Hobby makers, schools and small gift workshops want to engrave and cut wood, card and leather at a desk. They need a light laser engraver that takes its jobs from a computer. The work ranges from a leather tag to a long plank, so the machine must also handle sheets longer than itself. The user sets the height for each job by hand, without tools, and the head must then stay where it was set.

It is used indoors at 10 to 35 °C, in its own smoke and dust, for a few hours a day. Goggles come in the box. If the machine is tipped over, the laser must go out. We plan a shop price near 200 dollars.

| Need | Target or limit |
|---|---|
| Yearly volume | 20,000 |
| Factory cost | 90 dollars at most |
| Work field | at least 280 mm across, 300 mm front to back |
| Work thickness, top face in focus | 0 to 30 mm |
| Long sheets, passed through front to back | 300 mm wide, 10 mm thick, any length |
| Light power at the work | at least 4 W |
| Smallest commanded step | 0.05 mm or finer |
| Pull on each axis, for cable drag and starting | at least 10 N |
| Head holds its set height | against a 20 N push down |
| Footprint, loose cables aside | 600 mm wide, 650 mm deep |
| Mass without adapter | 3.5 kg at most |
| Supply | 24 V mains adapter, 60 W at most, 5.5 x 2.1 mm plug |
| Computer link | USB B socket; withstands 8 kV contact discharge (IEC 61000-4-2) |

## Design

**What the long plank decides**

A bed that carries the work would have to sweep a 1 m plank through 1.3 m of desk. So the work lies still and the laser moves, on an open frame without a floor. Four feet hold the rails up, with 36 mm under the cross rails. The controller hangs on the front rail, 18 mm above the desk. At 10 mm height the front feet stand 380 mm apart, so the 300 mm sheet passes.

The loads are small: 10 N of pull per axis, about 10 N of carriage and head weight, and the 20 N push on the head.

| Choice | Taken | Alternative | Why it loses |
|---|---|---|---|
| Light | 5 W blue diode | CO2 tube | high voltage and water cooling, against 3.5 kg and 90 dollars |
| Guides | wheels on slotted rail | two 8 mm steel rods | 0.24 mm sag under 10 N, and a frame is still needed |
| Front-to-back drive | one motor and a cross shaft | two motors | 250 g and a second driver, against a 65 g shaft |
| Cross drive | motor on the carriage | motor at the beam's end | needs an idler, a bracket and about twice the belt |
| Height | slide clamped by hand | lead screw | screw, nut and bearings for a setting made once a job |

**One rail section for everything**

All five rails are the same 20 x 20 mm aluminium V-slot. The slots guide the wheels, hold the belts and take the nuts. The section's area is about 174 mm², so 2.26 m weighs 1.06 kg. With I about 6,900 mm⁴, the 450 mm beam sags 10 x 450³ / (48 x 69,000 x 6,900) = 0.04 mm under the carriage.

The side rails' length is a sum: 53 mm to the front stop, 78 mm of end plate, 349 mm of travel and 20 mm of rear foot make 500 mm. The 53 mm is needed because the head hangs in front of the beam. At the front stop it clears the front rail by 4 mm.

At each corner a sunk M5 screw draws the cross rail onto the side rail, metal on metal. The moulded foot then lies flat over the screw's head.

**Rolling without play**

Nine acetal wheels, each on two 625 bearings, run in opposite slots, three to a rail. The lower wheel on each side rail and the upper one on the beam sit on eccentrics with 0.7 mm of throw. These take up the play and are then clamped by the axle bolt.

**Belts that stay still**

Each belt lies in a rail's slot, clamped at both ends, and a pulley climbs along it. Twenty teeth of 2 mm give 40 mm a turn. A full step is 40 / 200 = 0.2 mm, too coarse, so the drivers run 16 microsteps: 0.0125 mm. The motor's 0.3 Nm gives 0.3 / 0.00637 = 47 N at standstill.

The 5 mm cross shaft carries half the pull to the right side. At 5 N x 6.37 mm over 408 mm it twists 0.003 rad, so the right side lags by 0.02 mm. Its coupler end is round, so the gantry is squared by hand and clamped at any angle.

The feet also clamp the side belts. Each belt turns up round a nose in the foot, and a washer under the rail's end screw presses on it. That saves four clamps.

**Setting the height**

The head slides in a dovetail over 40 mm. The user slackens two thumbscrews, lowers the head onto a 6 mm gauge (not modelled yet) and tightens them. At 0.06 Nm an M3 screw presses with about 0.06 / (0.2 x 0.003) = 100 N. Two screws, two faces each and friction of 0.15 hold 60 N.

The focus lies 6 mm below the shield, and the shield moves between 2 and 42 mm above the desk. Work from 0 to 36 mm thick can be focused.

**Getting the heat out**

The diode takes 4.5 V x 3 A = 13.5 W and gives 5 W of light, so 8.5 W is heat. It passes through a brass barrel into a finned sink. A 40 mm fan draws air in through the hood and blows it down past the fins and out through the shield, which also keeps smoke off the window. The lens and window unscrew by hand for cleaning. How hot the diode gets in a 35 °C room, with smoke and dust on the fins, isn't shown: it has to be worked out, then tested.

**Putting the laser out**

Tipped on its side, the machine would go on firing 5 W across the room. With the push button alone, anybody could start it and no door could stop it. So a transistor on the main board feeds the laser, and it conducts only while three things agree:
- The key switch beside the power button is on. Its key comes out only when off.
- The loop at the interlock socket is closed, by a door's contact or by the shorting plug that comes in the box.
- The tilt sensor on the main board reads upright. Along the machine's height it feels 1 g when level, cos 45° = 0.7 g at 45° and about 0 on any side. Its output drops after 0.1 s below 0.7 g.

Once open, the transistor stays open until the key has been turned off and on. The transistor and this latch still have to be added to the board's model.

**Materials and processes at 20,000 a year**

| Pieces | Material | Process | What it asks of the shape |
|---|---|---|---|
| Rails, beam, sink, sleeve, guide, slide | aluminium 6063 | extrude, saw, drill, tap, anodise | one section along the length |
| End and carriage plates | aluminium 5052, 3 mm | stamp, ream dowel and bearing seats, anodise | rounded corners |
| Feet, switch mounts | ABS | mould | draft, ribs, even walls |
| Case and back | ABS V0 | mould | hollow posts |
| Hood; shield | PC V0; PC | mould | vents open downward |
| Foot pads | EPDM rubber | cut from self-adhesive sheet | flat, one thickness |
| Wheels | acetal | turn | bearing seats true to the bevels |
| Pulleys | steel | sinter | teeth and hub along the pull |
| Eccentrics | steel | cold head, drill | hexagon for a spanner |
| Barrel, lens holder | brass | turn | shared M9 x 0.5 thread |
| Coupler; spacers | aluminium 6061 | turn and slit; saw tube | bar and tube sizes |
| Cross shaft; thumbscrews | stainless 304 | saw, grind and mill; cold head and roll | bar with one flat; upset head |
| Boards | FR4 | etch, place, reflow | sockets at the edge |

Motors, belts, bearings, switches, sockets, tilt sensor, suppressor, clips, fan, diode, lenses, window and fasteners are bought.

**Building it up**

1. Build the carriage and roll it onto the beam. Add the end plates, motor, coupler and shaft, then the cross belt.
2. Roll the gantry onto the left rail and push the right rail through its wheels.
3. Screw in the cross rails, add the feet, and thread and clamp the side belts.
4. Close the controller with its harness in place and hang it on the front rail. Screw the lead clip to the rail, beside the right foot.
5. Lower the finished head into the guide and fit its lower stop screw and the thumbscrews.
6. Set the eccentrics, square the gantry and clamp the coupler.

**Check against the brief**

| Target | Verdict |
|---|---|
| Field | met: 310 x 349 mm between stops, less a few millimetres for homing; 280 x 300 mm needed |
| Thickness | met: 0 to 36 mm; 30 mm needed |
| Long sheets | met: 18 mm under the controller, 380 mm between the feet; the supply and USB leads leave the controller above the sheet and would drop onto it, so they are drawn tight to a clip on the front rail, which lets them go 23 mm past the edge of a centred sheet; a door's lead, up to 3 mm thick, is laid in the clip first, below them |
| Light power | to be tested: 5 W at the diode, before lens losses |
| Step | met as commanded: 0.0125 mm, limit 0.05 mm; accuracy to be tested |
| Pull | 47 N at standstill; at speed to be tested |
| Head hold | 60 N worked out; to be tested |
| Footprint | met: about 504 x 550 mm, limit 600 x 650 mm |
| Mass | estimated at 2.8 kg, or 3.2 kg with a 0.5 mm steel sheet under the field, limit 3.5 kg; to be weighed |
| Supply | 48 W adapter chosen; full load to be tested; the case has openings for the 5.5 x 2.1 mm plug and USB B, but their sockets are still to be drawn |
| Tipping | to be tested once the transistor and its latch are added: past 45° the tilt sensor cuts the laser's supply, and on its side the machine lies at about 90° |
| USB discharge | to be tested: a suppressor array at the socket takes the discharge, which would otherwise run into the controller's data pins |
| Cost | not costed: the 90 dollars have to be shown before release; served by one rail section, one motor for two belts, one carriage plate used twice and belt clamps in the feet |

Weak spots I accept or still have to settle:
- The beam is open below the red shield and Class 4. Goggles must be worn: the key switch and interlock socket, which IEC 60825-1 asks of Class 4, don't shield the eyes. This stays open: the emission warning and beam stop that it also asks for aren't in the model yet, and the buyer must be asked whether schools need an enclosure.
- A beam that cuts through the work burns the desk. A steel sheet to lie under the work must be added.
- The cross motor adds 250 g to the carriage.
- The harness loop reaches about 150 mm beyond the left motor.
- The rear feet, which are the rear stop, catch only 0.8 mm of each end plate's thickness. They are met only when a job overruns. Whether tolerances leave any catch has to be worked out; if not, the feet need a wider stop.
- Sheets that stick out sideways must stay below the lower wheels, 13.6 mm above the desk.
- Wheel preload, the belt washers' grip and the diode lead's clearance at the sleeve need testing.

design.py (build123d, millimetres) builds the pieces and their assembly, and ends with product, the parts list, where each made piece names the folder of its shop programs. Its other words: bodies: what moves as one, the first standing still; joins: how the copies of a body hold; joints: a tree, each at 0 in the pose drawn; stops: copies that meet at the end of a range; couples: gears, screws, belts and cables; followers: pushed along until they touch; cables: drawn only; order: each copy with the way it comes from, and how far; show: about six seconds of the product at work; bends: pressed aside as the other moves; in_place: wound, tied or threaded where it sits; yearly: how many are made in a year; spec: the ratings, loads, sizes and flows of such a product. Part 1 of 2:

FILE: design.py
"""Open-frame diode laser engraver: a belt-driven gantry and carriage on V-slot rails."""
from math import atan2, degrees, hypot, pi, radians, sqrt, tan

from build123d import *


# Frame, of 20 x 20 V-slot section with an M5 core
WIDTH, DEPTH, RAIL_Z = 445, 500, 46
RAIL, RAIL_R, CORE_D, CORE_TAP = 20, 1, 4.2, 16
SLOT_MOUTH, SLOT_NECK, SLOT_ROOM, SLOT_LIP, SLOT_FLOOR = 9.2, 6.2, 11, 1.8, 5.9  # standard 6 mm V-slot
RAIL_X, RAIL_TOP, CROSS_L = (WIDTH - RAIL) / 2, RAIL_Z + RAIL / 2, WIDTH - 2 * RAIL
CORNER_AT, CORNER_SEAT, CORNER_ROOM, M5_HOLE = (DEPTH - RAIL) / 2, 6, 9, 5.5  # a sunk screw draws each cross rail onto the side rail
X_RULE, X_RULE_FROM, Y_RULE, Y_RULE_FROM = 300, -181, 340, 55
TICK_FROM, TICK_DEEP, TICK_LENGTHS = 8.8, 0.15, (3.6, 1.6, 1.6, 1.6, 1.6, 2.6, 1.6, 1.6, 1.6, 1.6)

# Feet
DRAFT = 0.6  # of the moulded outer walls
FOOT_WALL, FOOT_W, FOOT_LIP, FOOT_RIB, FOOT_WRAP, FOOT_LEDGE = 3.5, 46, 3, 2.5, 20, 14
SOLE_W, SOLE_L, SOLE_R, PAD_L, PAD_R, PAD_T = 27, 26, 12, 28, 10, 1
FOOT_SCREWS, FOOT_PLAY = (RAIL / 2, 34), 0.3
CLAMP_WAY, NOSE_R = (3.5, 6), 0.6  # the roof of the belt's way out, above the screw's axis at the outer and the inner face
WASHER_D, WASHER_T, HEEL_H, HEEL_FROM = 15, 1.2, 0.9, 4  # the washer rocks on a heel below the screw and bears on the belt above it

# Wheels, on 625 bearings and M5 axles
PLATE_T, SPACER_D, SPACER_L, AXLE_HOLE = 3, 8, 7, 5.2
WHEEL_D, WHEEL_TREAD, BEARING_D, BEARING_W, SHIM_T, WHEEL_RIB, WHEEL_GRIP = 24, 6, 16, 5, 1, 14, 0.09
WHEEL_W = 2 * BEARING_W + SHIM_T
WHEEL_MID = PLATE_T + SPACER_L + WHEEL_W / 2
WHEEL_PRELOAD = 0.05  # set by the eccentrics
WHEEL_OFF = RAIL / 2 + WHEEL_D / 2 - (SLOT_MOUTH - WHEEL_TREAD) / 2 - WHEEL_PRELOAD
WHEEL_SPREAD = 27
ECC_AF, ECC_HEX_L, ECC_BOSS, ECC_BOSS_L, ECC_HOLE, ECC_THROW = 10, 6, 7.4, 2.6, 7.5, 0.7

# Drive: NEMA 17 motor faces and GT2 belts
MOTOR_W, MOTOR_L, MOTOR_PILOT, MOTOR_HOLES, MOTOR_SHAFT, MOTOR_OFF = 42.3, 38, 22, 31, 30, 22
SHAFT_D, SHAFT_PLAY, SHAFT_FLAT, FLAT_L = 5, 0.02, 2, 7
BELT_PITCH, BELT_W, BELT_T, BELT_BACK, BELT_LINE, TOOTH_R = 2, 6, 1.38, 0.63, 0.254, 0.555
PULLEY_TEETH, PULLEY_W, GROOVE_R, HUB_D, HUB_L = 20, 8, 0.63, 14, 7  # without flanges: the rail's slot guides the belt
HUB_AT, HUB_SCREWS = -(PULLEY_W + HUB_L) / 2, (0, 90)  # one set screw on the flat and one on the round
BELT_BITE, X_CLAMPS = 0.5, (-215, 205)  # how far the X belt's screws press into it, and where
PULLEY_R = PULLEY_TEETH * BELT_PITCH / (2 * pi) - BELT_LINE
COUPLER_D, COUPLER_L, COUPLER_EDGE, COUPLER_TURN, SLIT_W, SLIT_TURN = 16, 18, 0.4, -70, 0.6, -40
JAW_SCREW, JAW_HOLE, JAW_ROOM, JAW_AT, JAW_SEAT, JAW_ZS = 2.5, 2.9, 5, 5, 2.5, (-4.5, 4.5)  # the coupler's clamp screws
END_BEARING_D, END_BEARING_W, END_FLANGE, END_GRIP = 10, 4, 0.8, 0.01  # MF105

# Gantry
GANTRY_Y, BEAM_Z = 204, 107
PLATE_X = RAIL_X + WHEEL_MID
BEAM_L, SHAFT_Z = 2 * (PLATE_X - PLATE_T), RAIL_Z + MOTOR_OFF
SHAFT_FROM = MOTOR_SHAFT + 1
SHAFT_L = 2 * PLATE_X - SHAFT_FROM
END_HALF, END_TOP, END_NECK = 39, 118, 29
END_OUTLINE = [(10, 15), (END_HALF, 51), (END_HALF, 72), (END_NECK, 89), (END_NECK, 108), (21, END_TOP)]
TAIL_SLOT = (0, BEAM_Z - 7, 9, 3)  # the X belt's tail leaves through the right plate, to be pulled tight
KEY_D, KEY_L, KEY_OFF, TIE_OFF, TIE_ZS, PLATE_R, PRESS = 6, 8, 8.3, 22, (96, 104), 3, 0.02

# Carriage and height slide
CARRIAGE_X, X_MOTOR_Z = -144.5, BEAM_Z - MOTOR_OFF  # motor and belt under the beam
CARRIAGE_HALF, CARRIAGE_WIDE, CARRIAGE_TOP = 30, 38.5, 144
CARRIAGE_OUTLINE = [(26, 64), (CARRIAGE_WIDE, 79), (CARRIAGE_WIDE, BEAM_Z), (CARRIAGE_HALF, 116), (CARRIAGE_HALF, 135), (22, CARRIAGE_TOP)]
GUIDE_W, GUIDE_T, GUIDE_Z, GUIDE_L = 48, 9, 77, 75
GUIDE_SCREWS = [(x, z) for x in (-18.5, 18.5) for z in (82, 128)]
HEAD_ROOM, NOTCH_W = 11, 7  # room for the axle heads and the stop screw
SLIDE_W, SLIDE_NECK, SLIDE_T, SLIDE_PROUD, SLIDE_PLAY, SLIDE_Z, SLIDE_L = 25, 20, 6, 0.5, 0.2, 40, 120
SLIDE_LAND = SLIDE_T - SLIDE_PROUD - (SLIDE_W - SLIDE_NECK) / 2
SLIDE_SCREW_ZS, SLIDE_SINK, SLIDE_STOP_ZS, STOP_HEAD, FOCUS_DOWN = (62, 90), 7, (155, 44), 5.5, 10
NOTCH_Z, FOCUS_UP = SLIDE_STOP_ZS[0] - FOCUS_DOWN - STOP_HEAD / 2, GUIDE_Z - SLIDE_STOP_ZS[1] - STOP_HEAD / 2
THUMB_ZS, THUMB_D, THUMB_H, THUMB_L, THUMB_NECK = (98, 116), 8, 5.5, 27, 2.68
THUMB_Y = SLIDE_T - SLIDE_LAND / 2

# Laser head; its pieces are drawn at their heights above the floor
HEAD, HEAD_R, HEAD_WALL, HEAD_SCREWS = 43, 1.5, 1.2, 32
SHIELD_Z, SLEEVE_Z, HOOD_Z, HEAD_TOP, SHIELD_WALL = 12, 36, 114, 143, 1.5
SLEEVE_TOP = HOOD_Z - 0.4  # the hood is screwed down on its bosses, and its rim stays free
HEAD_Y = GANTRY_Y - WHEEL_MID - GUIDE_T - SLIDE_PROUD - HEAD / 2
FAN, FAN_T, FAN_Z, FAN_GAP, BOARD_GAP, BOARD_T, DRIVER_W = 40, 10, 106, 3, 15, 1.6, 39.4
FAN_TOP = FAN_Z + FAN_T
DRIVER_Z = FAN_TOP + BOARD_GAP
SINK_W, SINK_TOP, SINK_CORE, FIN_T, FIN_PITCH, SINK_RIB, SINK_BOSS = 39.4, FAN_Z - FAN_GAP, 18, 1.5, 5, 6, 7
SINK_TAP, SINK_DRILL, GRUB_Z, STUD_L = 10, 12, 52, 30  # the fan's studs are run home, and then reach 7 into the stand-offs
BARREL_D, BARREL_L, BARREL_BORE, COLLAR_D, COLLAR_L, DIODE_D, SEAT_L, GLUE_GAP = 12, 22, 7, 14, 2, 9, 3, 0.03
BARREL_Z = SLEEVE_Z - COLLAR_L
CELL_D, CELL_PITCH, CELL_TAP, CELL_DRILL, CELL_AT, CELL_L = 9, 0.5, 15, 16.5, 7.5, 6  # the usual M9 x 0.5 lens thread
HOLDER_L, HOLDER_BORE, SPIGOT_L, RELIEF_D, RELIEF_L = 7, 6, 5, 8.2, 1.5
LENS_D, LENS_T, LENS_SEAT, WINDOW_D, WINDOW_T, WINDOW_SEAT = 9, 2.5, -2, 11, 1, -5.5  # f 25: the focus lies 6 below the shield
VENT_W, VENT_H = 27, 10  # the fan's inlet in each side of the hood, too low for a finger
SOCKET_W, SOCKET_T, SOCKET_Y, SOCKET_TOP, PLUG_TOP = 12.4, 5.8, 15.5, 146, 165
DIODE_PAD, FAN_PADS = (3, -16), [(-16.6, 8), (-13, 8)]  # wire pads of the driver board

# Limit switches and the ends of travel
MOUNT_L, MOUNT_H, MOUNT_FLOOR, MOUNT_SCREW_X, MOUNT_SCREW_Y, MOUNT_SEAT = 21, 5, 2, -16.5, 7.1, 3
MOUNT_SCREWS = [(MOUNT_SCREW_X, y) for y in (-MOUNT_SCREW_Y, MOUNT_SCREW_Y)]
SWITCH_L, SWITCH_W, SWITCH_T, SWITCH_AT, SWITCH_HOLES, M2_HOLE = 20, 10, 6.4, (-5.5, 12), 9.5, 2.4
SWITCH_SCREWS = [(SWITCH_AT[0] - 2, SWITCH_AT[1] + y * SWITCH_HOLES / 2) for y in (-1, 1)]  # into the rail; into a nut
PLUNGER_Y, PLUNGER_PRESS = WHEEL_MID - PLATE_T / 2, 2  # it trips 8.4 +-0.5 from its holes, and the stop stands at 7.5
Y_HOME, X_HOME, X_TRAVEL = 53, -179.5, 310
Y_RANGE = [Y_HOME + END_HALF - GANTRY_Y, DEPTH - FOOT_WRAP - END_HALF - GANTRY_Y]
X_RANGE = [X_HOME + CARRIAGE_HALF - CARRIAGE_X, X_HOME + CARRIAGE_HALF - CARRIAGE_X + X_TRAVEL]
BUMPER_D, BUMPER_L = 12, 5  # behind the beam; it stops the carriage's back plate on the right
BUMPER_X = CARRIAGE_X + X_RANGE[1] + CARRIAGE_WIDE + BUMPER_D / 2 - 0.08

# Controller
CASE_X, CASE_W, CASE_H, CASE_D, CASE_R, CASE_WALL, CASE_RIM, CASE_BEVEL = -82, 128, 56, 36, 5.5, 2, 2, (6, 1)
CASE_FLOOR, BACK_T, BACK_SCREWS, BACK_PLAY = 33.6, 3, 50, 0.2
MAIN_W, MAIN_H, MAIN_AT, POSTS, POST_D, POST_FLOOR = 121, 46, 28, (72, 36), 10, 2.1
BOARD_SCREWS, LEDGE_W, LEDGE_L = [(-46, 19), (46, -19)], 70, 18  # the board's own screws; the ledge by which the closed case is screwed under the rail
BUTTON_AT, BUTTON_HOLE, HARNESS_AT, HARNESS_HOLE = 14, 12.2, (-15, 17), 13
LOCK_X = 20  # the key switch stands beside the button, in a hole of the same size
HARNESS_NOTCH = 15  # open to the rim for a finished harness, and shut by a tongue of the back
MAIN_SOCKETS = {"x motor": (46, 7.5), "y motor": (46, -7.5), "laser": (54.5, -2), "x switch": (54.5, 9), "y switch": (54.5, 17.5), "button": (-22, -18), "key": (-22, -8)}
JACK_AT, JACK_HOLE, USB_AT, USB_HOLE = (-15, 20), 13, (2, 21), (13, 12)  # 5.5 x 2.1 plug with a grip to 12, and USB B
LOOP_AT, LOOP_HOLE = (16.5, 23.9), 9  # 2.5 mm interlock plug with a grip to 8
SENSOR_AT, SUPPRESSOR_AT = (0, -8), (-41, 2)  # on the main board; the suppressor behind the USB socket
LEAD_X, LEAD_R, LEAD_REACH, LEAD_T = 168, 6.5, 12, 2.4  # the clip that holds the supply and USB leads off a long sheet
CLIP_W, CLIP_T, CLIP_R, CLIP_REACH, TIE_W, TAIL_D = 9.5, 1.2, 4.6, 9.5, 3.6, 10.8  # the harness's strain relief on the carriage and in the case

MIN_Z = (Align.CENTER, Align.CENTER, Align.MIN)
MAX_Z = (Align.CENTER, Align.CENTER, Align.MAX)
CUT = Mode.SUBTRACT
X, Y, Z = Vector(1, 0, 0), Vector(0, 1, 0), Vector(0, 0, 1)


def mirrored(half):
    """An outline from its right half."""
    return [*half, *[(-x, y) for x, y in reversed(half)]]


def rod(d, z0, z1, mode=Mode.ADD):
    """A cylinder on the axis of the current locations."""
    with Locations((0, 0, z0)):
        Cylinder(d / 2, z1 - z0, align=MIN_Z, mode=mode)


def bore(d, at, along, depth, point=False):
    """A drilled hole."""
    with Locations(Plane(at, z_dir=along)):
        rod(d, 0, depth, CUT)
        if point:
            with Locations((0, 0, depth)):
                Cone(d / 2, 0, d / 2 / tan(radians(70)), align=MIN_Z, mode=CUT)


def turned(profile):
    """A round piece from its (r, z) profile."""
    with BuildPart() as p:
        with BuildSketch(Plane.XZ):
            Polygon(*profile, align=None)
        revolve(axis=Axis.Z)
    return p.part


def square_block(w, h, r, z0, z1, top_r=0):
    """A rounded block that tapers upward by the draft."""
    with BuildPart() as p:
        with BuildSketch(Plane.XY.offset(z0)):
            RectangleRounded(w, h, r)
        extrude(amount=z1 - z0, taper=DRAFT)
        if top_r:
            fillet(p.faces().sort_by(Axis.Z)[-1].edges(), top_r)
    return p.part


# ---------------------------------------------------------------- rails
def rail_section():
    top, neck, room = RAIL / 2, SLOT_NECK / 2, SLOT_ROOM / 2
    floor = top - SLOT_FLOOR
    slot = [(neck, floor), (room, floor + room - neck), (room, top - SLOT_LIP), (neck, top - SLOT_LIP),
            (neck, top - SLOT_MOUTH / 2 + neck), (SLOT_MOUTH / 2, top)]
    with BuildSketch() as s:
        RectangleRounded(RAIL, RAIL, RAIL_R)
        with PolarLocations(0, 4):
            Polygon(*mirrored(slot), align=None, mode=CUT)
        Circle(CORE_D / 2, mode=CUT)
    return s.sketch


def mount_holes(home):
    return [(home + x, y, RAIL / 2) for x, y in (*MOUNT_SCREWS, SWITCH_SCREWS[0])]


def tick(length):
    with BuildPart() as p:
        with BuildSketch():
            Rectangle(2 * TICK_DEEP + 0.02, length + 2 * TICK_DEEP)
        extrude(amount=TICK_DEEP, taper=45)
    return p.part.rotate(Axis.X, 180)


def rail(length, outer=0, rule=None, home=None):
    """A rail along x; outer is the side of a side rail's corner screws, rule is (first tick, length, side) and home the face of its switch mount."""
    with BuildPart() as p:
        with BuildSketch(Plane.YZ):
            add(rail_section())
        extrude(amount=length / 2, both=True)
        for end in (-1, 1):
            bore(5, (end * length / 2, 0, 0), (-end, 0, 0), RAIL / 2 if outer else CORE_TAP)
            for d, deep in ((M5_HOLE, RAIL), (CORNER_ROOM, CORNER_SEAT)) if outer else ():
                bore(d, (end * CORNER_AT, outer * RAIL / 2, 0), (0, -outer, 0), deep)
        if rule:
            for at in mount_holes(home):
                bore(2, at, (0, 0, -1), 5.5)
            first, count, side = rule
            marks = [(first + k, TICK_LENGTHS[k % 10]) for k in range(count + 1)]
            for size in set(TICK_LENGTHS):
                with Locations([(x, side * (TICK_FROM - size / 2), RAIL / 2) for x, long in marks if long == size]):
                    add(tick(size), mode=CUT)
    return p.part


def make_left_rail():
    return rail(DEPTH, outer=1, rule=(Y_RULE_FROM - DEPTH / 2, Y_RULE, 1), home=Y_HOME - DEPTH / 2)


def make_right_rail():
    return rail(DEPTH, outer=-1)


def make_cross_rail():
    return rail(CROSS_L)


def make_beam():
    return rail(BEAM_L, rule=(X_RULE_FROM, X_RULE, -1), home=X_HOME)


# ---------------------------------------------------------------- feet
def make_right_foot():
    """x runs inward from the frame's side, y is up, z runs into the frame from its front."""
    out, top, ledge = -FOOT_WALL, RAIL_TOP + FOOT_RIB, RAIL_TOP - RAIL
    belt, notch, lip = RAIL / 2, BELT_W + 0.6, RAIL_TOP + FOOT_PLAY
    with BuildSketch() as face:
        Polygon((out, PAD_T), (SOLE_W, PAD_T), (FOOT_W, ledge - FOOT_RIB), (FOOT_W, top), (out, top), align=None)
        fillet(face.vertices(), 1.5)
    ribs = [(out, 0, PAD_T, top, FOOT_WRAP),  # side wall
            (out, FOOT_LIP, lip, top, FOOT_WRAP),  # lip over the side rail
            (belt + notch / 2, FOOT_W, lip, top, FOOT_LIP),  # lips over the front, beside the belt
            (out, belt - notch / 2, lip, top, FOOT_LIP),
            (out, FOOT_W - 2, ledge - FOOT_RIB, ledge, FOOT_LEDGE),  # ledge under both rails
            (out, SOLE_W - 1, PAD_T, PAD_T + FOOT_RIB, SOLE_L)]  # sole
    with BuildPart() as p:
        extrude(face.sketch, amount=-FOOT_WALL)
        draft(p.faces().filter_by(lambda f: abs(f.normal_at().Z) < 0.1), Plane.XY.reverse(), DRAFT)
        fillet(p.faces().sort_by(Axis.Z)[0].edges(), 1)
        for x0, x1, y0, y1, deep in ribs:
            with BuildSketch():
                Polygon((x0, y0), (x1, y0), (x1, y1), (x0, y1), align=None)
                add(face.sketch, mode=Mode.INTERSECT)
            extrude(amount=deep, taper=DRAFT)
        fillet(p.faces().sort_by(Axis.Z)[-1].edges().sort_by(Axis.X)[-1], SOLE_R)
        for z, thick, high in ((0, 2, 12), (SOLE_L / 2, 1.6, 1.5)):  # gusset
            with BuildSketch(Plane.XY.offset(z)), Locations((SOLE_W / 2, PAD_T + 1.5)):
                Rectangle(thick, high, align=(Align.CENTER, Align.MIN))
        loft()
        with BuildSketch(Plane.XY.offset(out)), Locations((FOOT_SCREWS[1], RAIL_Z)):
            Circle(M5_HOLE / 2)
        extrude(amount=FOOT_WALL, taper=1, mode=CUT)
        with BuildSketch(Plane((belt, RAIL_Z, 0), x_dir=Y, z_dir=X)) as way:  # one opening for the screw and the belt, which turns up round its nose
            Polygon((-M5_HOLE / 2, 0), (-M5_HOLE / 2, out - 1), (WASHER_D / 2, out - 1), (WASHER_D / 2, out), (CLAMP_WAY[0], out), (CLAMP_WAY[1], 0), align=None)
            fillet(way.vertices().sort_by_distance((CLAMP_WAY[0], out, 0))[0], NOSE_R)
        extrude(amount=notch / 2, both=True, mode=CUT)
        with BuildSketch(Plane.XY.offset(out)), Locations((belt, RAIL_Z - HEEL_FROM)):  # heel
            RectangleRounded(notch, 2.5, 0.5, align=(Align.CENTER, Align.MAX))
        extrude(amount=-HEEL_H)
    return p.part


def make_left_foot():
    return mirror(make_right_foot(), Plane.YZ)


def make_foot_pad():
    with BuildPart() as p:
        with BuildSketch():
            RectangleRounded(SOLE_W, PAD_L, PAD_R)
        extrude(amount=PAD_T)
    return p.part


# ---------------------------------------------------------------- plates and wheels
def motor_holes(z):
    return [(x * MOTOR_HOLES / 2, z + y * MOTOR_HOLES / 2) for x in (-1, 1) for y in (-1, 1)]


def end_holes(front):
    """(x, y, d) of the holes that both end plates have."""
    return [*[(x, RAIL_Z + WHEEL_OFF, AXLE_HOLE) for x in (-WHEEL_SPREAD, WHEEL_SPREAD)], (0, RAIL_Z - WHEEL_OFF, ECC_HOLE),
            (0, BEAM_Z, AXLE_HOLE), *[(front * TIE_OFF, z, 3) for z in TIE_ZS]]


def motor_seat(z):
    """NEMA 17: pilot 22, M3 on a square of 31."""
    return [(0, z, MOTOR_PILOT + 0.5), *[(x, y, 3.4) for x, y in motor_holes(z)]]


MOTOR_PLATE_HOLES = end_holes(-1) + motor_seat(SHAFT_Z)
# reamed seats: a dowel that keys the beam by its front slot, and the cross shaft's bearing
MOTOR_PLATE_SEATS = [(-KEY_OFF, BEAM_Z, KEY_D - PRESS)]
BEARING_PLATE_SEATS = [(KEY_OFF, BEAM_Z, KEY_D - PRESS), (0, SHAFT_Z, END_BEARING_D - END_GRIP)]
CARRIAGE_HOLES = [*[(x, BEAM_Z - WHEEL_OFF, AXLE_HOLE) for x in (-WHEEL_SPREAD, WHEEL_SPREAD)], (0, BEAM_Z + WHEEL_OFF, ECC_HOLE),
                  *motor_seat(X_MOTOR_Z), *[(x, z, 3.4) for x, z in GUIDE_SCREWS]]


def plate(half, holes, slots=()):
    with BuildPart() as p:
        with BuildSketch() as s:
            Polygon(*mirrored(half), align=None)
            fillet(s.vertices(), PLATE_R)
            for x, y, d in holes:
                with Locations((x, y)):
                    Circle(d / 2, mode=CUT)
            for x, y, long, wide in slots:
                with Locations((x, y)):
                    SlotOverall(long, wide, mode=CUT)
        extrude(amount=PLATE_T)
    return p.part


def make_motor_plate():
    return plate(END_OUTLINE, [*MOTOR_PLATE_HOLES, *MOTOR_PLATE_SEATS])


def make_bearing_plate():
    return plate(END_OUTLINE, [*end_holes(1), *BEARING_PLATE_SEATS], [TAIL_SLOT])


def make_carriage_plate():
    return plate(CARRIAGE_OUTLINE, CARRIAGE_HOLES)


def make_wheel():
    seat, rim = (BEARING_D - WHEEL_GRIP) / 2, WHEEL_D / 2
    half = [(WHEEL_RIB / 2, SHIM_T / 2), (seat, SHIM_T / 2), (seat, WHEEL_W / 2 - 0.3), (seat + 0.3, WHEEL_W / 2),
            (rim - (WHEEL_W - WHEEL_TREAD) / 2, WHEEL_W / 2), (rim, WHEEL_TREAD / 2)]
    return turned([*[(r, -z) for r, z in half], *reversed(half)])


def tube(outside, inside, length):
    with BuildPart() as p:
        rod(outside, 0, length)
        rod(inside, 0, length, CUT)
    return p.part


def make_spacer():
    return tube(SPACER_D, AXLE_HOLE, SPACER_L)

def make_eccentric():
    """The axle runs on the z axis; hexagon and boss stand off it by the throw."""
    with BuildPart() as p:
        with BuildSketch(), Locations((-ECC_THROW, 0)):
            RegularPolygon(ECC_AF / 2, 6, major_radius=False)
        extrude(amount=ECC_HEX_L)
        with Locations((-ECC_THROW, 0)):
            rod(ECC_BOSS, -ECC_BOSS_L, 0)
            rod(SPACER_D, 0, SPACER_L)
        rod(AXLE_HOLE, -ECC_BOSS_L, SPACER_L, CUT)
    return p.part


# ---------------------------------------------------------------- drive
def pulley_section():
    with BuildSketch() as s:
        Circle(PULLEY_R)
        with PolarLocations(PULLEY_R - (BELT_T - BELT_BACK) + GROOVE_R, PULLEY_TEETH):
            Circle(GROOVE_R, mode=CUT)
            Rectangle(1, 2 * GROOVE_R, align=(Align.MIN, Align.CENTER), mode=CUT)
    return s.sketch


def pulley_blank():
    with BuildPart() as p:
        extrude(pulley_section(), amount=PULLEY_W / 2, both=True)
        rod(HUB_D, HUB_AT - HUB_L / 2, HUB_AT + HUB_L / 2)
    return p.part


def make_pulley():
    with BuildPart() as p:
        add(pulley_blank())
        rod(SHAFT_D, HUB_AT - HUB_L / 2, PULLEY_W / 2, CUT)
        for angle in HUB_SCREWS:
            bore(3, (0, 0, HUB_AT), X.rotate(Axis.Z, angle), HUB_D / 2)
    return p.part

def make_coupler():
    """Slit along one wall and halfway across its middle, so that each end clamps its own shaft."""
    with BuildPart() as p:
        Cylinder(COUPLER_D / 2, COUPLER_L)
        chamfer(p.edges().filter_by(GeomType.CIRCLE), COUPLER_EDGE)
        Cylinder(SHAFT_D / 2, COUPLER_L, mode=CUT)
        for z in JAW_ZS:
            for d, start, way in ((JAW_SCREW, 0, Y), (JAW_HOLE, 0, -Y), (JAW_ROOM, -JAW_SEAT, -Y)):
                bore(d, (JAW_AT, start, z), way, COUPLER_D / 2)
        Box(COUPLER_D, SLIT_W, COUPLER_L, align=(Align.MIN, Align.CENTER, Align.CENTER), mode=CUT)
        with Locations(Rot(0, 0, SLIT_TURN)):
            Box(COUPLER_D, 2 * COUPLER_D, SLIT_W, align=(Align.MIN, Align.CENTER, Align.CENTER), mode=CUT)
    return p.part


FLAT_AT = SHAFT_L - WHEEL_MID - HUB_AT


def make_cross_shaft():
    """A flat for the pulley; the coupler's end is round, so that the gantry can be squared before it is clamped."""
    with BuildPart() as p:
        rod(SHAFT_D - SHAFT_PLAY, 0, SHAFT_L)
        with Locations((SHAFT_FLAT + 1, 0, FLAT_AT)):
            Box(2, SHAFT_D, FLAT_L, mode=CUT)
    return p.part


# A belt is drawn as its fixed run and as the loop that travels with the pulley
RUN = WHEEL_OFF - WHEEL_D / 2 - 1.5 * BELT_BACK - 0.03
LOW = RAIL / 2 - SLOT_FLOOR + BELT_T - BELT_BACK / 2


def toothed(path, teeth):
    """A GT2 belt along the path of its back, with a tooth to the right of it at each of the given lengths."""
    places = [path.position_at(s / path.length) + path.tangent_at(s / path.length).cross(Z) * (BELT_T - BELT_BACK / 2 - TOOTH_R) for s in teeth]
    with BuildPart() as p:
        with BuildSketch():
            trace(path, line_width=BELT_BACK)
            with Locations(places):
                Circle(TOOTH_R)
        extrude(amount=BELT_W / 2, both=True)
    return p.part.rotate(Axis.X, 90)


def belt(corners):
    with BuildLine() as line:
        FilletPolyline(*corners, radius=NOSE_R + BELT_BACK / 2)
    return toothed(line.wire(), range(1, int(line.wire().length), BELT_PITCH))


def make_y_belt():
    end = DEPTH / 2
    face = end + FOOT_WALL + BELT_BACK / 2
    half = [(end - 14, RUN), (end - 0.2, LOW + 0.1), (face, CLAMP_WAY[0] - 0.45), (face, 9)]
    front_tail = [(face + 6, 18), (face + 15, 28), (face + 17, 42)]
    rear_tail = [(face + 7, 15), (face + 9, 24), (face + 6, 36)]
    return belt([*[(-x, z) for x, z in reversed(half + front_tail)], *half, *rear_tail])


def make_x_belt():
    left, right = X_CLAMPS
    tail = [(BEAM_L / 2 - 3, RUN), (PLATE_X + 3, RUN), (PLATE_X + 8, RUN + 10), (PLATE_X + 9, RUN + 38)]
    return belt([(left - 8, LOW), (left + 7, LOW), (left + 14, RUN), (right - 14, RUN), (right - 7, LOW), (right + 7, LOW), *tail])


def make_belt_loop():
    """Under one wheel, over the pulley and under the other wheel."""
    under, over = WHEEL_D / 2 + BELT_BACK / 2 + 0.01, PULLEY_R + BELT_BACK / 2 + 0.01
    rise = MOTOR_OFF - WHEEL_OFF
    span = sqrt(hypot(WHEEL_SPREAD, rise) ** 2 - (under + over) ** 2)
    wrap = degrees(atan2(rise, WHEEL_SPREAD) + atan2(under + over, span))
    with BuildLine() as line:
        a = JernArc((-WHEEL_SPREAD, WHEEL_OFF - under), (1, 0), under, wrap)
        b = PolarLine(a @ 1, span, wrap)
        c = JernArc(b @ 1, b % 1, over, -2 * wrap)
        d = PolarLine(c @ 1, span, -wrap)
        JernArc(d @ 1, d % 1, under, wrap)
    return toothed(line.wire(), [line.wire().length / 2 + k * 2 * pi * over / PULLEY_TEETH for k in range(-13, 14)])


# ---------------------------------------------------------------- limit switch mount
def mount_pockets():
    with BuildPart() as p:
        with BuildSketch():  # cored from below
            with Locations((-7.5, -4.2)):
                RectangleRounded(11, 7.6, 1)
            with Locations((MOUNT_SCREW_X - 0.5, 0)):
                RectangleRounded(4.4, 7, 1)
        extrude(amount=MOUNT_H - MOUNT_FLOOR, taper=2)
    return p.part


def make_switch_mount():
    """The face at x = 0 is the hard stop; the shelf overhangs the rail toward +y."""
    edge, back = RAIL / 2, SWITCH_AT[0] - SWITCH_W / 2 - 0.3
    side, far = SWITCH_AT[1] - SWITCH_L / 2 - 0.3, SWITCH_AT[1] + SWITCH_L / 2
    with BuildPart() as p:
        with BuildSketch() as s:
            Polygon((0, -edge), (0, far), (back - 1, far), (-MOUNT_L, edge), (-MOUNT_L, -edge), align=None)
            fillet(s.vertices(), 1.2)
        extrude(amount=MOUNT_FLOOR)
        with BuildSketch(Plane.XY.offset(MOUNT_FLOOR)) as s:
            Polygon((0, -edge), (0, side), (back, side), (back, edge), (-MOUNT_L, edge), (-MOUNT_L, -edge), align=None)
            fillet(s.vertices().filter_by(lambda v: v.distance_to((back, side, v.Z)) > 1), 1.2)
        extrude(amount=MOUNT_H - MOUNT_FLOOR, taper=2)
        add(mount_pockets(), mode=CUT)
        for d, deep in ((M2_HOLE, MOUNT_H), (4.3, MOUNT_H - MOUNT_SEAT)):
            with BuildSketch(Plane.XY.offset(MOUNT_H)), Locations(MOUNT_SCREWS):
                Circle(d / 2)
            extrude(amount=-deep, taper=1, mode=CUT)
        with Locations(SWITCH_SCREWS):
            rod(M2_HOLE, 0, MOUNT_FLOOR, CUT)
    return p.part


# ---------------------------------------------------------------- height slide; y = 0 is the back of the head
def slide_section(play=0):
    neck, wide = SLIDE_NECK / 2 + play, SLIDE_W / 2 + play
    with BuildSketch() as s:
        Polygon(*mirrored([(neck, 0), (neck, SLIDE_PROUD), (wide, SLIDE_T - SLIDE_LAND), (wide, SLIDE_T + play)]), align=None)
    return s.sketch


def guide_section():
    with BuildSketch() as s:
        with Locations((0, SLIDE_PROUD + GUIDE_T / 2)):
            RectangleRounded(GUIDE_W, GUIDE_T, 0.5)
        add(slide_section(SLIDE_PLAY), mode=CUT)
    return s.sketch


GUIDE_BACK = SLIDE_PROUD + GUIDE_T
GUIDE_ROOMS = [(-WHEEL_SPREAD, BEAM_Z - WHEEL_OFF), (WHEEL_SPREAD, BEAM_Z - WHEEL_OFF), (0, BEAM_Z + WHEEL_OFF)]


def make_guide():
    with BuildPart() as p:
        with BuildSketch(Plane.XY.offset(GUIDE_Z)):
            add(guide_section())
        extrude(amount=GUIDE_L)
        with BuildSketch(Plane.XZ):
            with Locations(GUIDE_ROOMS):
                Circle(HEAD_ROOM / 2)
            with Locations(GUIDE_SCREWS):
                Circle(1.5)
            with Locations((0, NOTCH_Z + 10)):
                SlotOverall(20, NOTCH_W, rotation=90)
        extrude(amount=-GUIDE_BACK, mode=CUT)
        for z in THUMB_ZS:
            bore(3, (0, THUMB_Y, z), (1, 0, 0), GUIDE_W / 2)
    return p.part


def make_slide():
    with BuildPart() as p:
        with BuildSketch(Plane.XY.offset(SLIDE_Z)):
            add(slide_section())
        extrude(amount=SLIDE_L)
        with Locations([Plane((0, SLIDE_T, z), z_dir=(0, 1, 0)) for z in SLIDE_SCREW_ZS]):
            CounterSinkHole(1.7, SLIDE_SINK / 2, counter_sink_angle=90)
        for z in SLIDE_STOP_ZS:
            bore(3, (0, 0, z), (0, 1, 0), SLIDE_T)
    return p.part


THUMB_HEAD = [(THUMB_NECK / 2, 0), (THUMB_D / 2 - 0.4, 0), (THUMB_D / 2, 0.4), (THUMB_D / 2, THUMB_H - 0.4), (THUMB_D / 2 - 0.4, THUMB_H), (0, THUMB_H)]


def make_thumbscrew():
    """M3, rolled to a millimetre short of its head, whose knurl is drawn smooth"""
    return turned([(0, -THUMB_L), (1.2, -THUMB_L), (1.5, 0.3 - THUMB_L), (1.5, -1), (THUMB_NECK / 2, -1), *THUMB_HEAD])


# ---------------------------------------------------------------- laser head
HEAD_CORNERS = [(x * HEAD_SCREWS / 2, y * HEAD_SCREWS / 2) for x in (-1, 1) for y in (-1, 1)]
HEAD_INSIDE = HEAD - 2 * HEAD_WALL
SINK_HOLES = [*[((x, y, z), (0, 0, way)) for x, y in HEAD_CORNERS for z, way in ((SLEEVE_Z, 1), (SINK_TOP, -1))],
              *[((0, HEAD_INSIDE / 2, z), (0, -1, 0)) for z in SLIDE_SCREW_ZS]]


def make_sleeve():
    with BuildPart() as p:
        with BuildSketch(Plane.XY.offset(SLEEVE_Z)):
            RectangleRounded(HEAD, HEAD, HEAD_R)
            RectangleRounded(HEAD_INSIDE, HEAD_INSIDE, HEAD_R - HEAD_WALL, mode=CUT)
        extrude(amount=SLEEVE_TOP - SLEEVE_Z)
        for z in SLIDE_SCREW_ZS:
            bore(3.4, (0, 0, z), (0, 1, 0), HEAD)
    return p.part


def sink_section():
    with BuildSketch() as s:
        Rectangle(SINK_CORE, SINK_CORE)
        with GridLocations(0, FIN_PITCH, 1, 4):
            Rectangle(SINK_W, FIN_T)
        with GridLocations(3 * FIN_PITCH, 0, 2, 1):
            Rectangle(FIN_T, SINK_W)
        with Locations((0, HEAD_INSIDE / 2)):  # only the back rib, which takes the slide's screws, touches the sleeve; the front one takes the set screw
            Rectangle(SINK_RIB, (HEAD_INSIDE + SINK_W) / 2, align=(Align.CENTER, Align.MAX))
        for angle in (45, -45):
            Rectangle(HEAD_SCREWS * sqrt(2), 2, rotation=angle)
        with Locations(HEAD_CORNERS):
            Circle(SINK_BOSS / 2)
        fillet(s.vertices(), 0.5)
    return s.sketch


def make_heat_sink():
    with BuildPart() as p:
        with BuildSketch(Plane.XY.offset(SLEEVE_Z)):
            add(sink_section())
            Circle(BARREL_D / 2, mode=CUT)
        extrude(amount=SINK_TOP - SLEEVE_Z)
        for at, way in SINK_HOLES:
            bore(2.5, at, way, SINK_DRILL, point=True)
            bore(3, at, way, SINK_TAP)
        bore(3, (0, 0, GRUB_Z), (0, -1, 0), HEAD)
    return p.part


def make_barrel():
    """Its collar seats under the heat sink. The TO-5 diode sits in the top; collimator and lens holder screw in from below."""
    r, collar, thin, seat = BARREL_D / 2 - SHAFT_PLAY, COLLAR_D / 2, BARREL_BORE / 2, DIODE_D / 2 + GLUE_GAP
    cell, core, top = CELL_D / 2, (CELL_D - CELL_PITCH) / 2, BARREL_L - SEAT_L
    return turned([(cell, 0), (collar - 0.3, 0), (collar, 0.3), (collar, COLLAR_L), (r, COLLAR_L), (r, BARREL_L - 0.3), (r - 0.3, BARREL_L),
                   (seat, BARREL_L), (seat, top), (thin, top), (thin, CELL_DRILL + (core - thin) / tan(radians(70))), (core, CELL_DRILL),
                   (core, CELL_TAP), (cell, CELL_TAP)])


def make_lens_holder():
    """It carries the focusing lens behind a window, and unscrews by hand through the shield; its knurl is drawn smooth"""
    r, spigot, thin, lens, window = COLLAR_D / 2, CELL_D / 2, HOLDER_BORE / 2, LENS_D / 2 + GLUE_GAP, WINDOW_D / 2 + GLUE_GAP
    return turned([(window, -HOLDER_L), (r - 0.3, -HOLDER_L), (r, 0.3 - HOLDER_L), (r, -0.3), (r - 0.3, 0), (RELIEF_D / 2, 0), (RELIEF_D / 2, RELIEF_L),
                   (spigot, RELIEF_L), (spigot, SPIGOT_L - 0.4), (spigot - 0.4, SPIGOT_L), (thin, SPIGOT_L), (thin, LENS_SEAT), (lens, LENS_SEAT),
                   (lens, WINDOW_SEAT), (window, WINDOW_SEAT)])


def make_shield():
    inside = HEAD - 2 * SHIELD_WALL
    with BuildPart() as p:
        add(square_block(HEAD, HEAD, HEAD_R, SHIELD_Z, SLEEVE_Z))
        add(square_block(inside, inside, 0.8, SHIELD_Z, SLEEVE_Z - SHIELD_WALL, 0.4), mode=CUT)
        with BuildSketch(Plane.XY.offset(SLEEVE_Z)) as s:
            Rectangle(inside - 2, inside - 2)
            chamfer(s.vertices(), 11)
            with Locations(HEAD_CORNERS):
                Circle(1.7)
        extrude(amount=-SHIELD_WALL, mode=CUT)
    return p.part


def make_hood():
    roof, seat = HEAD_TOP - SHIELD_WALL, DRIVER_Z + BOARD_T
    with BuildPart() as p:
        add(square_block(HEAD, HEAD, HEAD_R, HOOD_Z, HEAD_TOP, 0.5))
        add(square_block(HEAD_INSIDE, HEAD_INSIDE, 0.8, HOOD_Z, roof, 0.4), mode=CUT)
        with BuildSketch(Plane.XY.offset(roof)), Locations(HEAD_CORNERS):
            Circle(2.75)
        extrude(amount=seat - roof, taper=DRAFT)
        with BuildSketch(Plane.YZ) as s:
            with Locations((0, HOOD_Z)):
                Trapezoid(VENT_W, VENT_H, 88, align=(Align.CENTER, Align.MIN))
            fillet(s.vertices().group_by(Axis.Y)[-1], 3)
        extrude(amount=HEAD, both=True, mode=CUT)
        with BuildSketch(Plane.XY.offset(seat)), Locations(HEAD_CORNERS):
            Circle(1.7)
        extrude(amount=HEAD_TOP - seat, taper=DRAFT, mode=CUT)
        with Locations((0, SOCKET_Y, HEAD_TOP)):
            Box(SOCKET_W + 0.6, SOCKET_T + 0.6, SHIELD_WALL, align=MAX_Z, mode=CUT)
    return p.part


def circuit_board(w, h, r, holes, d):
    with BuildPart() as p:
        with BuildSketch():
            RectangleRounded(w, h, r)
            with Locations(holes):
                Circle(d / 2, mode=CUT)
        extrude(amount=BOARD_T)
    return p.part


def make_driver_board():
    return circuit_board(DRIVER_W, DRIVER_W, 3, HEAD_CORNERS, 3.2)


# ---------------------------------------------------------------- controller; y is up, z runs forward from the rail
POST_PLACES = [(x * POSTS[0] / 2, y * POSTS[1] / 2) for x in (-1, 1) for y in (-1, 1)]
BOSS_PLACES = POST_PLACES + [(-x, y) for x, y in BOARD_SCREWS]


def case_lean(z):
    return (z - CASE_RIM) * tan(radians(DRAFT))


def case_block():
    wide, deep = CASE_BEVEL
    with BuildPart() as p:
        add(square_block(CASE_W, CASE_H, CASE_R, CASE_RIM, CASE_D - deep))
        for z, inset, r in ((CASE_D - deep, case_lean(CASE_D - deep), CASE_R - case_lean(CASE_D - deep)), (CASE_D, wide, 2)):
            with BuildSketch(Plane.XY.offset(z)):
                RectangleRounded(CASE_W - 2 * inset, CASE_H - 2 * inset, r)
        loft(ruled=True)
    return p.part


def harness_way(play=0):
    """The grommet's hole, and the notch from there to the rim, less the play; seen along x."""
    y, z = HARNESS_AT
    with BuildSketch() as hole, Locations((y, z)):
        Circle(HARNESS_HOLE / 2)
    with BuildSketch() as notch, Locations((y, 0)):
        Trapezoid(HARNESS_NOTCH - 2 * play + 2 * z * tan(radians(DRAFT)), z - play, 90 - DRAFT, align=(Align.CENTER, Align.MIN))
    return hole.sketch, notch.sketch


def case_notch():
    with BuildPart() as p:
        with BuildSketch(Plane.YZ.offset(-CASE_W / 2)):
            add(list(harness_way()))
        extrude(amount=2 * CASE_WALL)
    return p.part


def case_openings():
    """The openings in the top and the right wall, each drawn from inside to well outside."""
    with BuildPart() as top:
        with BuildSketch(Plane((0, CASE_H / 2 - 4, BUTTON_AT), x_dir=X, z_dir=Y)), Locations((0, 0), (LOCK_X, 0)):
            Circle(BUTTON_HOLE / 2)
        extrude(amount=40)
    with BuildPart() as right:
        with BuildSketch(Plane.YZ.offset(CASE_W / 2 - 4)):
            with Locations(JACK_AT):
                Circle(JACK_HOLE / 2)
            with Locations(LOOP_AT):
                Circle(LOOP_HOLE / 2)
            with Locations(USB_AT):
                RectangleRounded(*USB_HOLE, 1)
        extrude(amount=40)
    return top.part, right.part


def make_case():
    with BuildPart() as p:
        add(case_block())
        add(square_block(CASE_W - 2 * CASE_WALL, CASE_H - 2 * CASE_WALL, CASE_R - CASE_WALL, CASE_RIM, CASE_FLOOR, 1), mode=CUT)
        with BuildSketch(Plane.XY.offset(CASE_FLOOR)), Locations(BOSS_PLACES):
            Circle(3)
        extrude(amount=MAIN_AT - CASE_FLOOR, taper=DRAFT)
        with Locations(BOSS_PLACES):
            rod(2.3, MAIN_AT, CASE_FLOOR + 0.8, CUT)
        add([*case_openings(), case_notch()], mode=CUT)
    return p.part


def case_tongue():
    hole, notch = harness_way(BACK_PLAY)
    with BuildPart() as p:
        with BuildSketch(Plane.XZ):
            Trapezoid(CASE_WALL + 2 * BACK_PLAY, HARNESS_AT[1], 90 - DRAFT, align=(Align.MIN, Align.MIN))
        extrude(amount=CASE_H / 2)
        with BuildSketch(Plane.YZ):
            add(notch)
            add(hole, mode=CUT)
        extrude(amount=2 * CASE_WALL, mode=Mode.INTERSECT)
    return Pos(-CASE_W / 2, 0) * p.part


def make_case_back():
    inset, top = CASE_WALL + BACK_PLAY, MAIN_AT - BOARD_T
    with BuildPart() as p:
        with BuildSketch():
            RectangleRounded(CASE_W - 2 * inset, CASE_H - 2 * inset, CASE_R - inset)
            with GridLocations(6, POSTS[1] + 2, 9, 2):  # vents above and below the rail
                SlotOverall(8, 2.5, rotation=90, mode=CUT)
        extrude(amount=BACK_T)
        add(case_tongue())
        with BuildSketch(), Locations((0, -(RAIL + FOOT_WALL) / 2)):  # ledge, with open slots for its screws
            RectangleRounded(LEDGE_W, FOOT_WALL, 0.5)
        extrude(amount=-LEDGE_L, taper=DRAFT)
        with BuildSketch(Plane.XZ), Locations([(x * BACK_SCREWS / 2, -LEDGE_L) for x in (-1, 1)]):
            SlotCenterToCenter(2 * LEDGE_L - RAIL, M5_HOLE, rotation=90)
        extrude(amount=RAIL, mode=CUT)
        with BuildSketch(Plane.XY.offset(BACK_T)), Locations(POST_PLACES):
            Circle(POST_D / 2)
        extrude(amount=top - BACK_T, taper=DRAFT)
        with BuildSketch(), Locations(POST_PLACES):
            Circle(3.3)
        extrude(amount=top - POST_FLOOR, taper=DRAFT, mode=CUT)
        with Locations(POST_PLACES):
            rod(3.2, 0, top, CUT)
    return p.part


def make_main_board():
    return circuit_board(MAIN_W, MAIN_H, 2, POST_PLACES + BOARD_SCREWS, 3.2)

# ---------------------------------------------------------------- bought parts
def screw(d, length, head, key, seat=0):
    """head: its (r, z) profile; key: the socket's width, or 0 for a cross recess."""
    top = head[-1][1]
    with BuildPart() as p:
        add(turned([(0, -length), (0.38 * d, -length), (d / 2, 0.12 * d - length), (d / 2, seat), *head, (0, top)]))
        with BuildSketch(Plane.XY.offset(top)):
            if key:
                RegularPolygon(key / 2, 6, major_radius=False)
            else:
                Rectangle(0.9 * d, 0.22 * d)
                Rectangle(0.22 * d, 0.9 * d)
        extrude(amount=-0.4 * d, mode=CUT)
    return p.part


def button_screw(d, length):
    r, h = 0.95 * d, 0.55 * d
    return screw(d, length, [(r, 0), (r, 0.15 * h), (0.9 * r, 0.4 * h), (0.7 * r, 0.75 * h), (0.42 * r, h)], {3: 2, 5: 3}[d])


def cap_screw(d, length):
    r, key = {2.5: (2.25, 2), 3: (2.75, 2.5), 5: (4.25, 4)}[d]
    return screw(d, length, [(r, 0), (r, 0.9 * d), (r - 0.08 * d, d)], key)


def pan_screw(d, length, across, h):
    return screw(d, length, [(across / 2, 0), (across / 2, 0.45 * h), (0.42 * across, 0.8 * h), (0.29 * across, h)], 0)


def set_screw(d, length):
    return screw(d, length, [(d / 2, 0)], d / 2, seat=-0.1)


def hex_nut(d, across, h, collar=0):
    with BuildPart() as p:
        with BuildSketch():
            RegularPolygon(across / 2, 6, major_radius=False, rotation=30)
        extrude(amount=h)
        add(turned([(0, 0), (across / 2, 0), (across * 0.58, 0.5), (across * 0.58, h - 0.5), (across / 2, h), (0, h)]), mode=Mode.INTERSECT)
        if collar:
            add(turned([(0, h), (0.47 * across, h), (0.4 * across, h + collar), (0, h + collar)]))
        rod(d, 0, h + collar, CUT)
    return p.part

def make_slot_nut():
    """An M5 sliding nut for a 6 mm slot; z = 0 is the rail's face."""
    with BuildPart() as p:
        with BuildSketch(Plane.YZ):
            Polygon(*mirrored([(4.1, -4.3), (5, -3.4), (5, -SLOT_LIP), (2.95, -SLOT_LIP), (2.95, -0.6)]), align=None)
        extrude(amount=5, both=True)
        Cylinder(2.5, 10, mode=CUT)
    return p.part


def make_outer_ring():
    r = BEARING_D / 2
    return turned([(4.3, 0.3), (6.5, 0.3), (6.5, 0), (r, 0), (r, BEARING_W), (6.5, BEARING_W), (6.5, BEARING_W - 0.3), (4.3, BEARING_W - 0.3)])


def make_end_bearing():
    r = END_BEARING_D / 2
    return turned([(3.3, -END_FLANGE), (5.8, -END_FLANGE), (5.8, 0), (r, 0), (r, END_BEARING_W - END_FLANGE), (3.3, END_BEARING_W - END_FLANGE)])


MOTOR_SOCKET = (0, MOTOR_W / 2 + 4, 5 - MOTOR_L)


def make_motor():
    with BuildPart() as p:
        for z0, z1, corner in ((-MOTOR_L, 10 - MOTOR_L, 3.5), (10 - MOTOR_L, -8, 5.5), (-8, 0, 3.5)):
            with BuildSketch(Plane.XY.offset(z0)) as s:
                Rectangle(MOTOR_W, MOTOR_W)
                chamfer(s.vertices(), corner)
            extrude(amount=z1 - z0)
        rod(MOTOR_PILOT, 0, 2)
        rod(SHAFT_D + 0.1, -30, 2, CUT)
        with Locations(motor_holes(0)):
            rod(3, -4.5, 0, CUT)
        with Locations(MOTOR_SOCKET):
            Box(16, 5, 8, align=(Align.CENTER, Align.MAX, Align.CENTER))
            Box(13, 3, 5, align=(Align.CENTER, Align.MAX, Align.CENTER), mode=CUT)
    return p.part


def make_motor_shaft():
    with BuildPart() as p:
        rod(SHAFT_D - SHAFT_PLAY, -29.9, MOTOR_SHAFT)
        with Locations((SHAFT_FLAT + 1, 0, MOTOR_SHAFT)):
            Box(2, SHAFT_D, MOTOR_SHAFT - 5, align=MAX_Z, mode=CUT)
    return p.part


SWITCH_PINS = [(SWITCH_AT[0] - SWITCH_W / 2 - 4, SWITCH_AT[1] + y, MOUNT_FLOOR + SWITCH_T / 2) for y in (0, 8)]


def make_switch():
    """A miniature snap-action switch, drawn where it lies on its mount."""
    x, y = SWITCH_AT
    with BuildPart() as p:
        with Locations((x, y, MOUNT_FLOOR)):
            Box(SWITCH_W, SWITCH_L, SWITCH_T, align=MIN_Z)
        with Locations(SWITCH_PINS):
            Box(4, 0.6, 3, align=(Align.MIN, Align.CENTER, Align.CENTER))
        with Locations(SWITCH_SCREWS):
            rod(M2_HOLE, 0, 10, CUT)
        bore(4.1, (0, PLUNGER_Y, MOUNT_FLOOR + SWITCH_T / 2), (-1, 0, 0), 6)
    return p.part


def make_collimator():
    """A lens in its threaded cell, with a slot for the key that sets it."""
    with BuildPart() as p:
        rod(CELL_D, 0, CELL_L)
        rod(HOLDER_BORE, 0, 1.5, CUT)
        rod(HOLDER_BORE, CELL_L - 1.5, CELL_L, CUT)
        Box(CELL_D, 1, 1, align=MIN_Z, mode=CUT)
    return p.part


def make_fan():
    with BuildPart() as p:
        with BuildSketch():
            RectangleRounded(FAN, FAN, 4)
            Circle(FAN / 2 - 1, mode=CUT)
            with Locations(HEAD_CORNERS):
                Circle(1.7, mode=CUT)
        extrude(amount=FAN_T)
        with BuildSketch():
            Circle(9.5)
            Rectangle(FAN - 1, 2)
            Rectangle(2, FAN - 1)
        extrude(amount=1.5)
        rod(6, 0, 7)
    return p.part


def make_fan_rotor():
    with BuildPart() as p:
        rod(19, 2, FAN_T - 0.5)
        with Locations((0, 0, 5.8)), PolarLocations(13.2, 7):
            Box(9, 9, 0.8, rotation=(40, 0, 0))
        rod(6.1, 0, 7.1, CUT)
    return p.part


def make_harness_clip():
    """A P-clip, its two tabs on the z axis and its loop along x."""
    with BuildPart() as p:
        with BuildSketch(Plane.YZ):
            Polygon((-4, 0), (CLIP_REACH, 0), (CLIP_REACH, 2 * CLIP_T), (-4, 2 * CLIP_T), align=None)
            with Locations((CLIP_REACH, CLIP_R)):
                Circle(CLIP_R)
                Circle(CLIP_R - CLIP_T, mode=CUT)
        extrude(amount=CLIP_W / 2, both=True)
        rod(3.4, 0, 2 * CLIP_T, CUT)
    return p.part


def make_socket():
    with BuildPart() as p:
        Box(SOCKET_W, SOCKET_T, SOCKET_TOP - DRIVER_Z - BOARD_T, align=MAX_Z)
        Box(10, 4.2, 5, align=MAX_Z, mode=CUT)
    return p.part


def make_panel_switch():
    """The body of the power button, and of the key switch."""
    with BuildPart() as p:
        add(turned([(0, -15), (6, -15), (6, 0), (7, 0), (7, 0.5), (6, 1.6), (4.3, 1.6), (4.3, -4), (0, -4)]))
        with GridLocations(5, 0, 2, 1), Locations((0, 0, -15)):
            Box(0.6, 2.8, 4, align=MAX_Z)
    return p.part


def make_laser_key():
    """The key, in the plug that it turns."""
    with BuildPart() as p:
        rod(8.4, -3.9, 2.5)
        with Locations((0, 0, 2.5)):
            Box(14, 2, 14, align=MIN_Z)
    return p.part


def make_interlock_socket():
    """A jack socket with its mouth at x = 0, the main board's edge."""
    with BuildPart() as p:
        Box(10, 6, 5, align=(Align.MIN, Align.CENTER, Align.MIN))
        bore(2.6, (0, 0, 2.5), (1, 0, 0), 9)
    return p.part


def make_lead_clip():
    """An open clip, its screw on the z axis; the leads are pressed in from above."""
    with BuildPart() as p:
        with BuildSketch(Plane.YZ):
            Polygon((-9, 0), (LEAD_REACH, 0), (LEAD_REACH, LEAD_T), (-9, LEAD_T), align=None)
            with Locations((LEAD_REACH, LEAD_R)):
                Circle(LEAD_R)
                Circle(LEAD_R - 1.5, mode=CUT)
                Rectangle(2 * LEAD_R, 4, align=(Align.MIN, Align.CENTER), mode=CUT)
        extrude(amount=5, both=True)
        rod(5.5, 0, LEAD_T, CUT)
    return p.part


def make_grommet():
    """Split, to wrap round the finished harness; the cable tie squeezes its tail shut."""
    r, flange = HARNESS_HOLE / 2, -CASE_WALL - 1.5
    with BuildPart() as p:
        add(turned([(4.4, flange - TIE_W - 0.5), (TAIL_D / 2, flange - TIE_W - 0.5), (TAIL_D / 2, flange), (r + 1, flange), (r + 1, -CASE_WALL),
                    (r, -CASE_WALL), (r, 0), (r + 1.5, 0), (r + 1, 1.5), (4.4, 1.5)]))
        Box(HARNESS_HOLE, 0.2, 20, align=(Align.MIN, Align.CENTER, Align.CENTER), mode=CUT)
    return p.part


# ---------------------------------------------------------------- places
def place(origin, x, z):
    return Location(Plane(origin, x_dir=x, z_dir=z))


def up(z):
    return Pos(0, 0, z)


FLIP, SIDEWAYS = Rot(180, 0, 0), Rot(0, 90, 0)
SIDE_RAILS = [place((x, DEPTH / 2, RAIL_Z), Y, Z) for x in (-RAIL_X, RAIL_X)]
BEAM = Pos(0, GANTRY_Y, BEAM_Z)
# corners: front right, rear left, front left, rear right, as (side, end); -1 is left or front
CORNERS = [(1, -1), (-1, 1), (-1, -1), (1, 1)]
FEET = [place((s * WIDTH / 2, (1 + e) * DEPTH / 2, 0), X * e, -Y * e) for s, e in CORNERS]
END_SCREWS, CROSS_SCREWS = [[place((s * (WIDTH / 2 - x), (1 + e) * DEPTH / 2, RAIL_Z), X, Y * e) for s, e in CORNERS] for x in FOOT_SCREWS]
CORNER_SCREWS = [place((s * (WIDTH / 2 - CORNER_SEAT), DEPTH / 2 + e * CORNER_AT, RAIL_Z), Y, X * s) for s, e in CORNERS]
PADS = [foot * Pos(-s * e * (SOLE_W - FOOT_WALL) / 2, PAD_T) * Rot(90 - DRAFT, 0, 0) * Pos(0, SOLE_L / 2 - 1.5) for foot, (s, e) in zip(FEET, CORNERS)]
# plates: z = 0 is the face under the axle heads, and y the height above the floor
LEFT, RIGHT = place((-PLATE_X, GANTRY_Y, 0), Y, X), place((PLATE_X, GANTRY_Y, 0), -Y, -X)
FRONT = place((CARRIAGE_X, GANTRY_Y - WHEEL_MID, 0), -X, Y)
AXLES = [p * Pos(x, z + side * way * WHEEL_OFF) for p, z, way in ((LEFT, RAIL_Z, 1), (RIGHT, RAIL_Z, 1), (FRONT, BEAM_Z, -1))
         for x, side in ((-WHEEL_SPREAD, 1), (WHEEL_SPREAD, 1), (ECC_THROW, -1))]
FAR = up(2 * WHEEL_MID) * FLIP  # from a carriage axle's head to its other end
RINGS = [a * up(z) for a in AXLES for z in (WHEEL_MID - WHEEL_W / 2, WHEEL_MID + SHIM_T / 2)]
SPACERS = [*[AXLES[k] for k in (0, 1, 3, 4, 6, 7)], AXLES[6] * FAR, AXLES[7] * FAR]
ECCENTRICS = [*AXLES[2::3], AXLES[8] * FAR]
MOTORS = [LEFT * Pos(0, SHAFT_Z), FRONT * Pos(0, X_MOTOR_Z, 2 * WHEEL_MID) * Rot(0, 180, 0)]
MOTOR_PLUG = Pos(MOTOR_SOCKET) * Pos(0, 2.5)
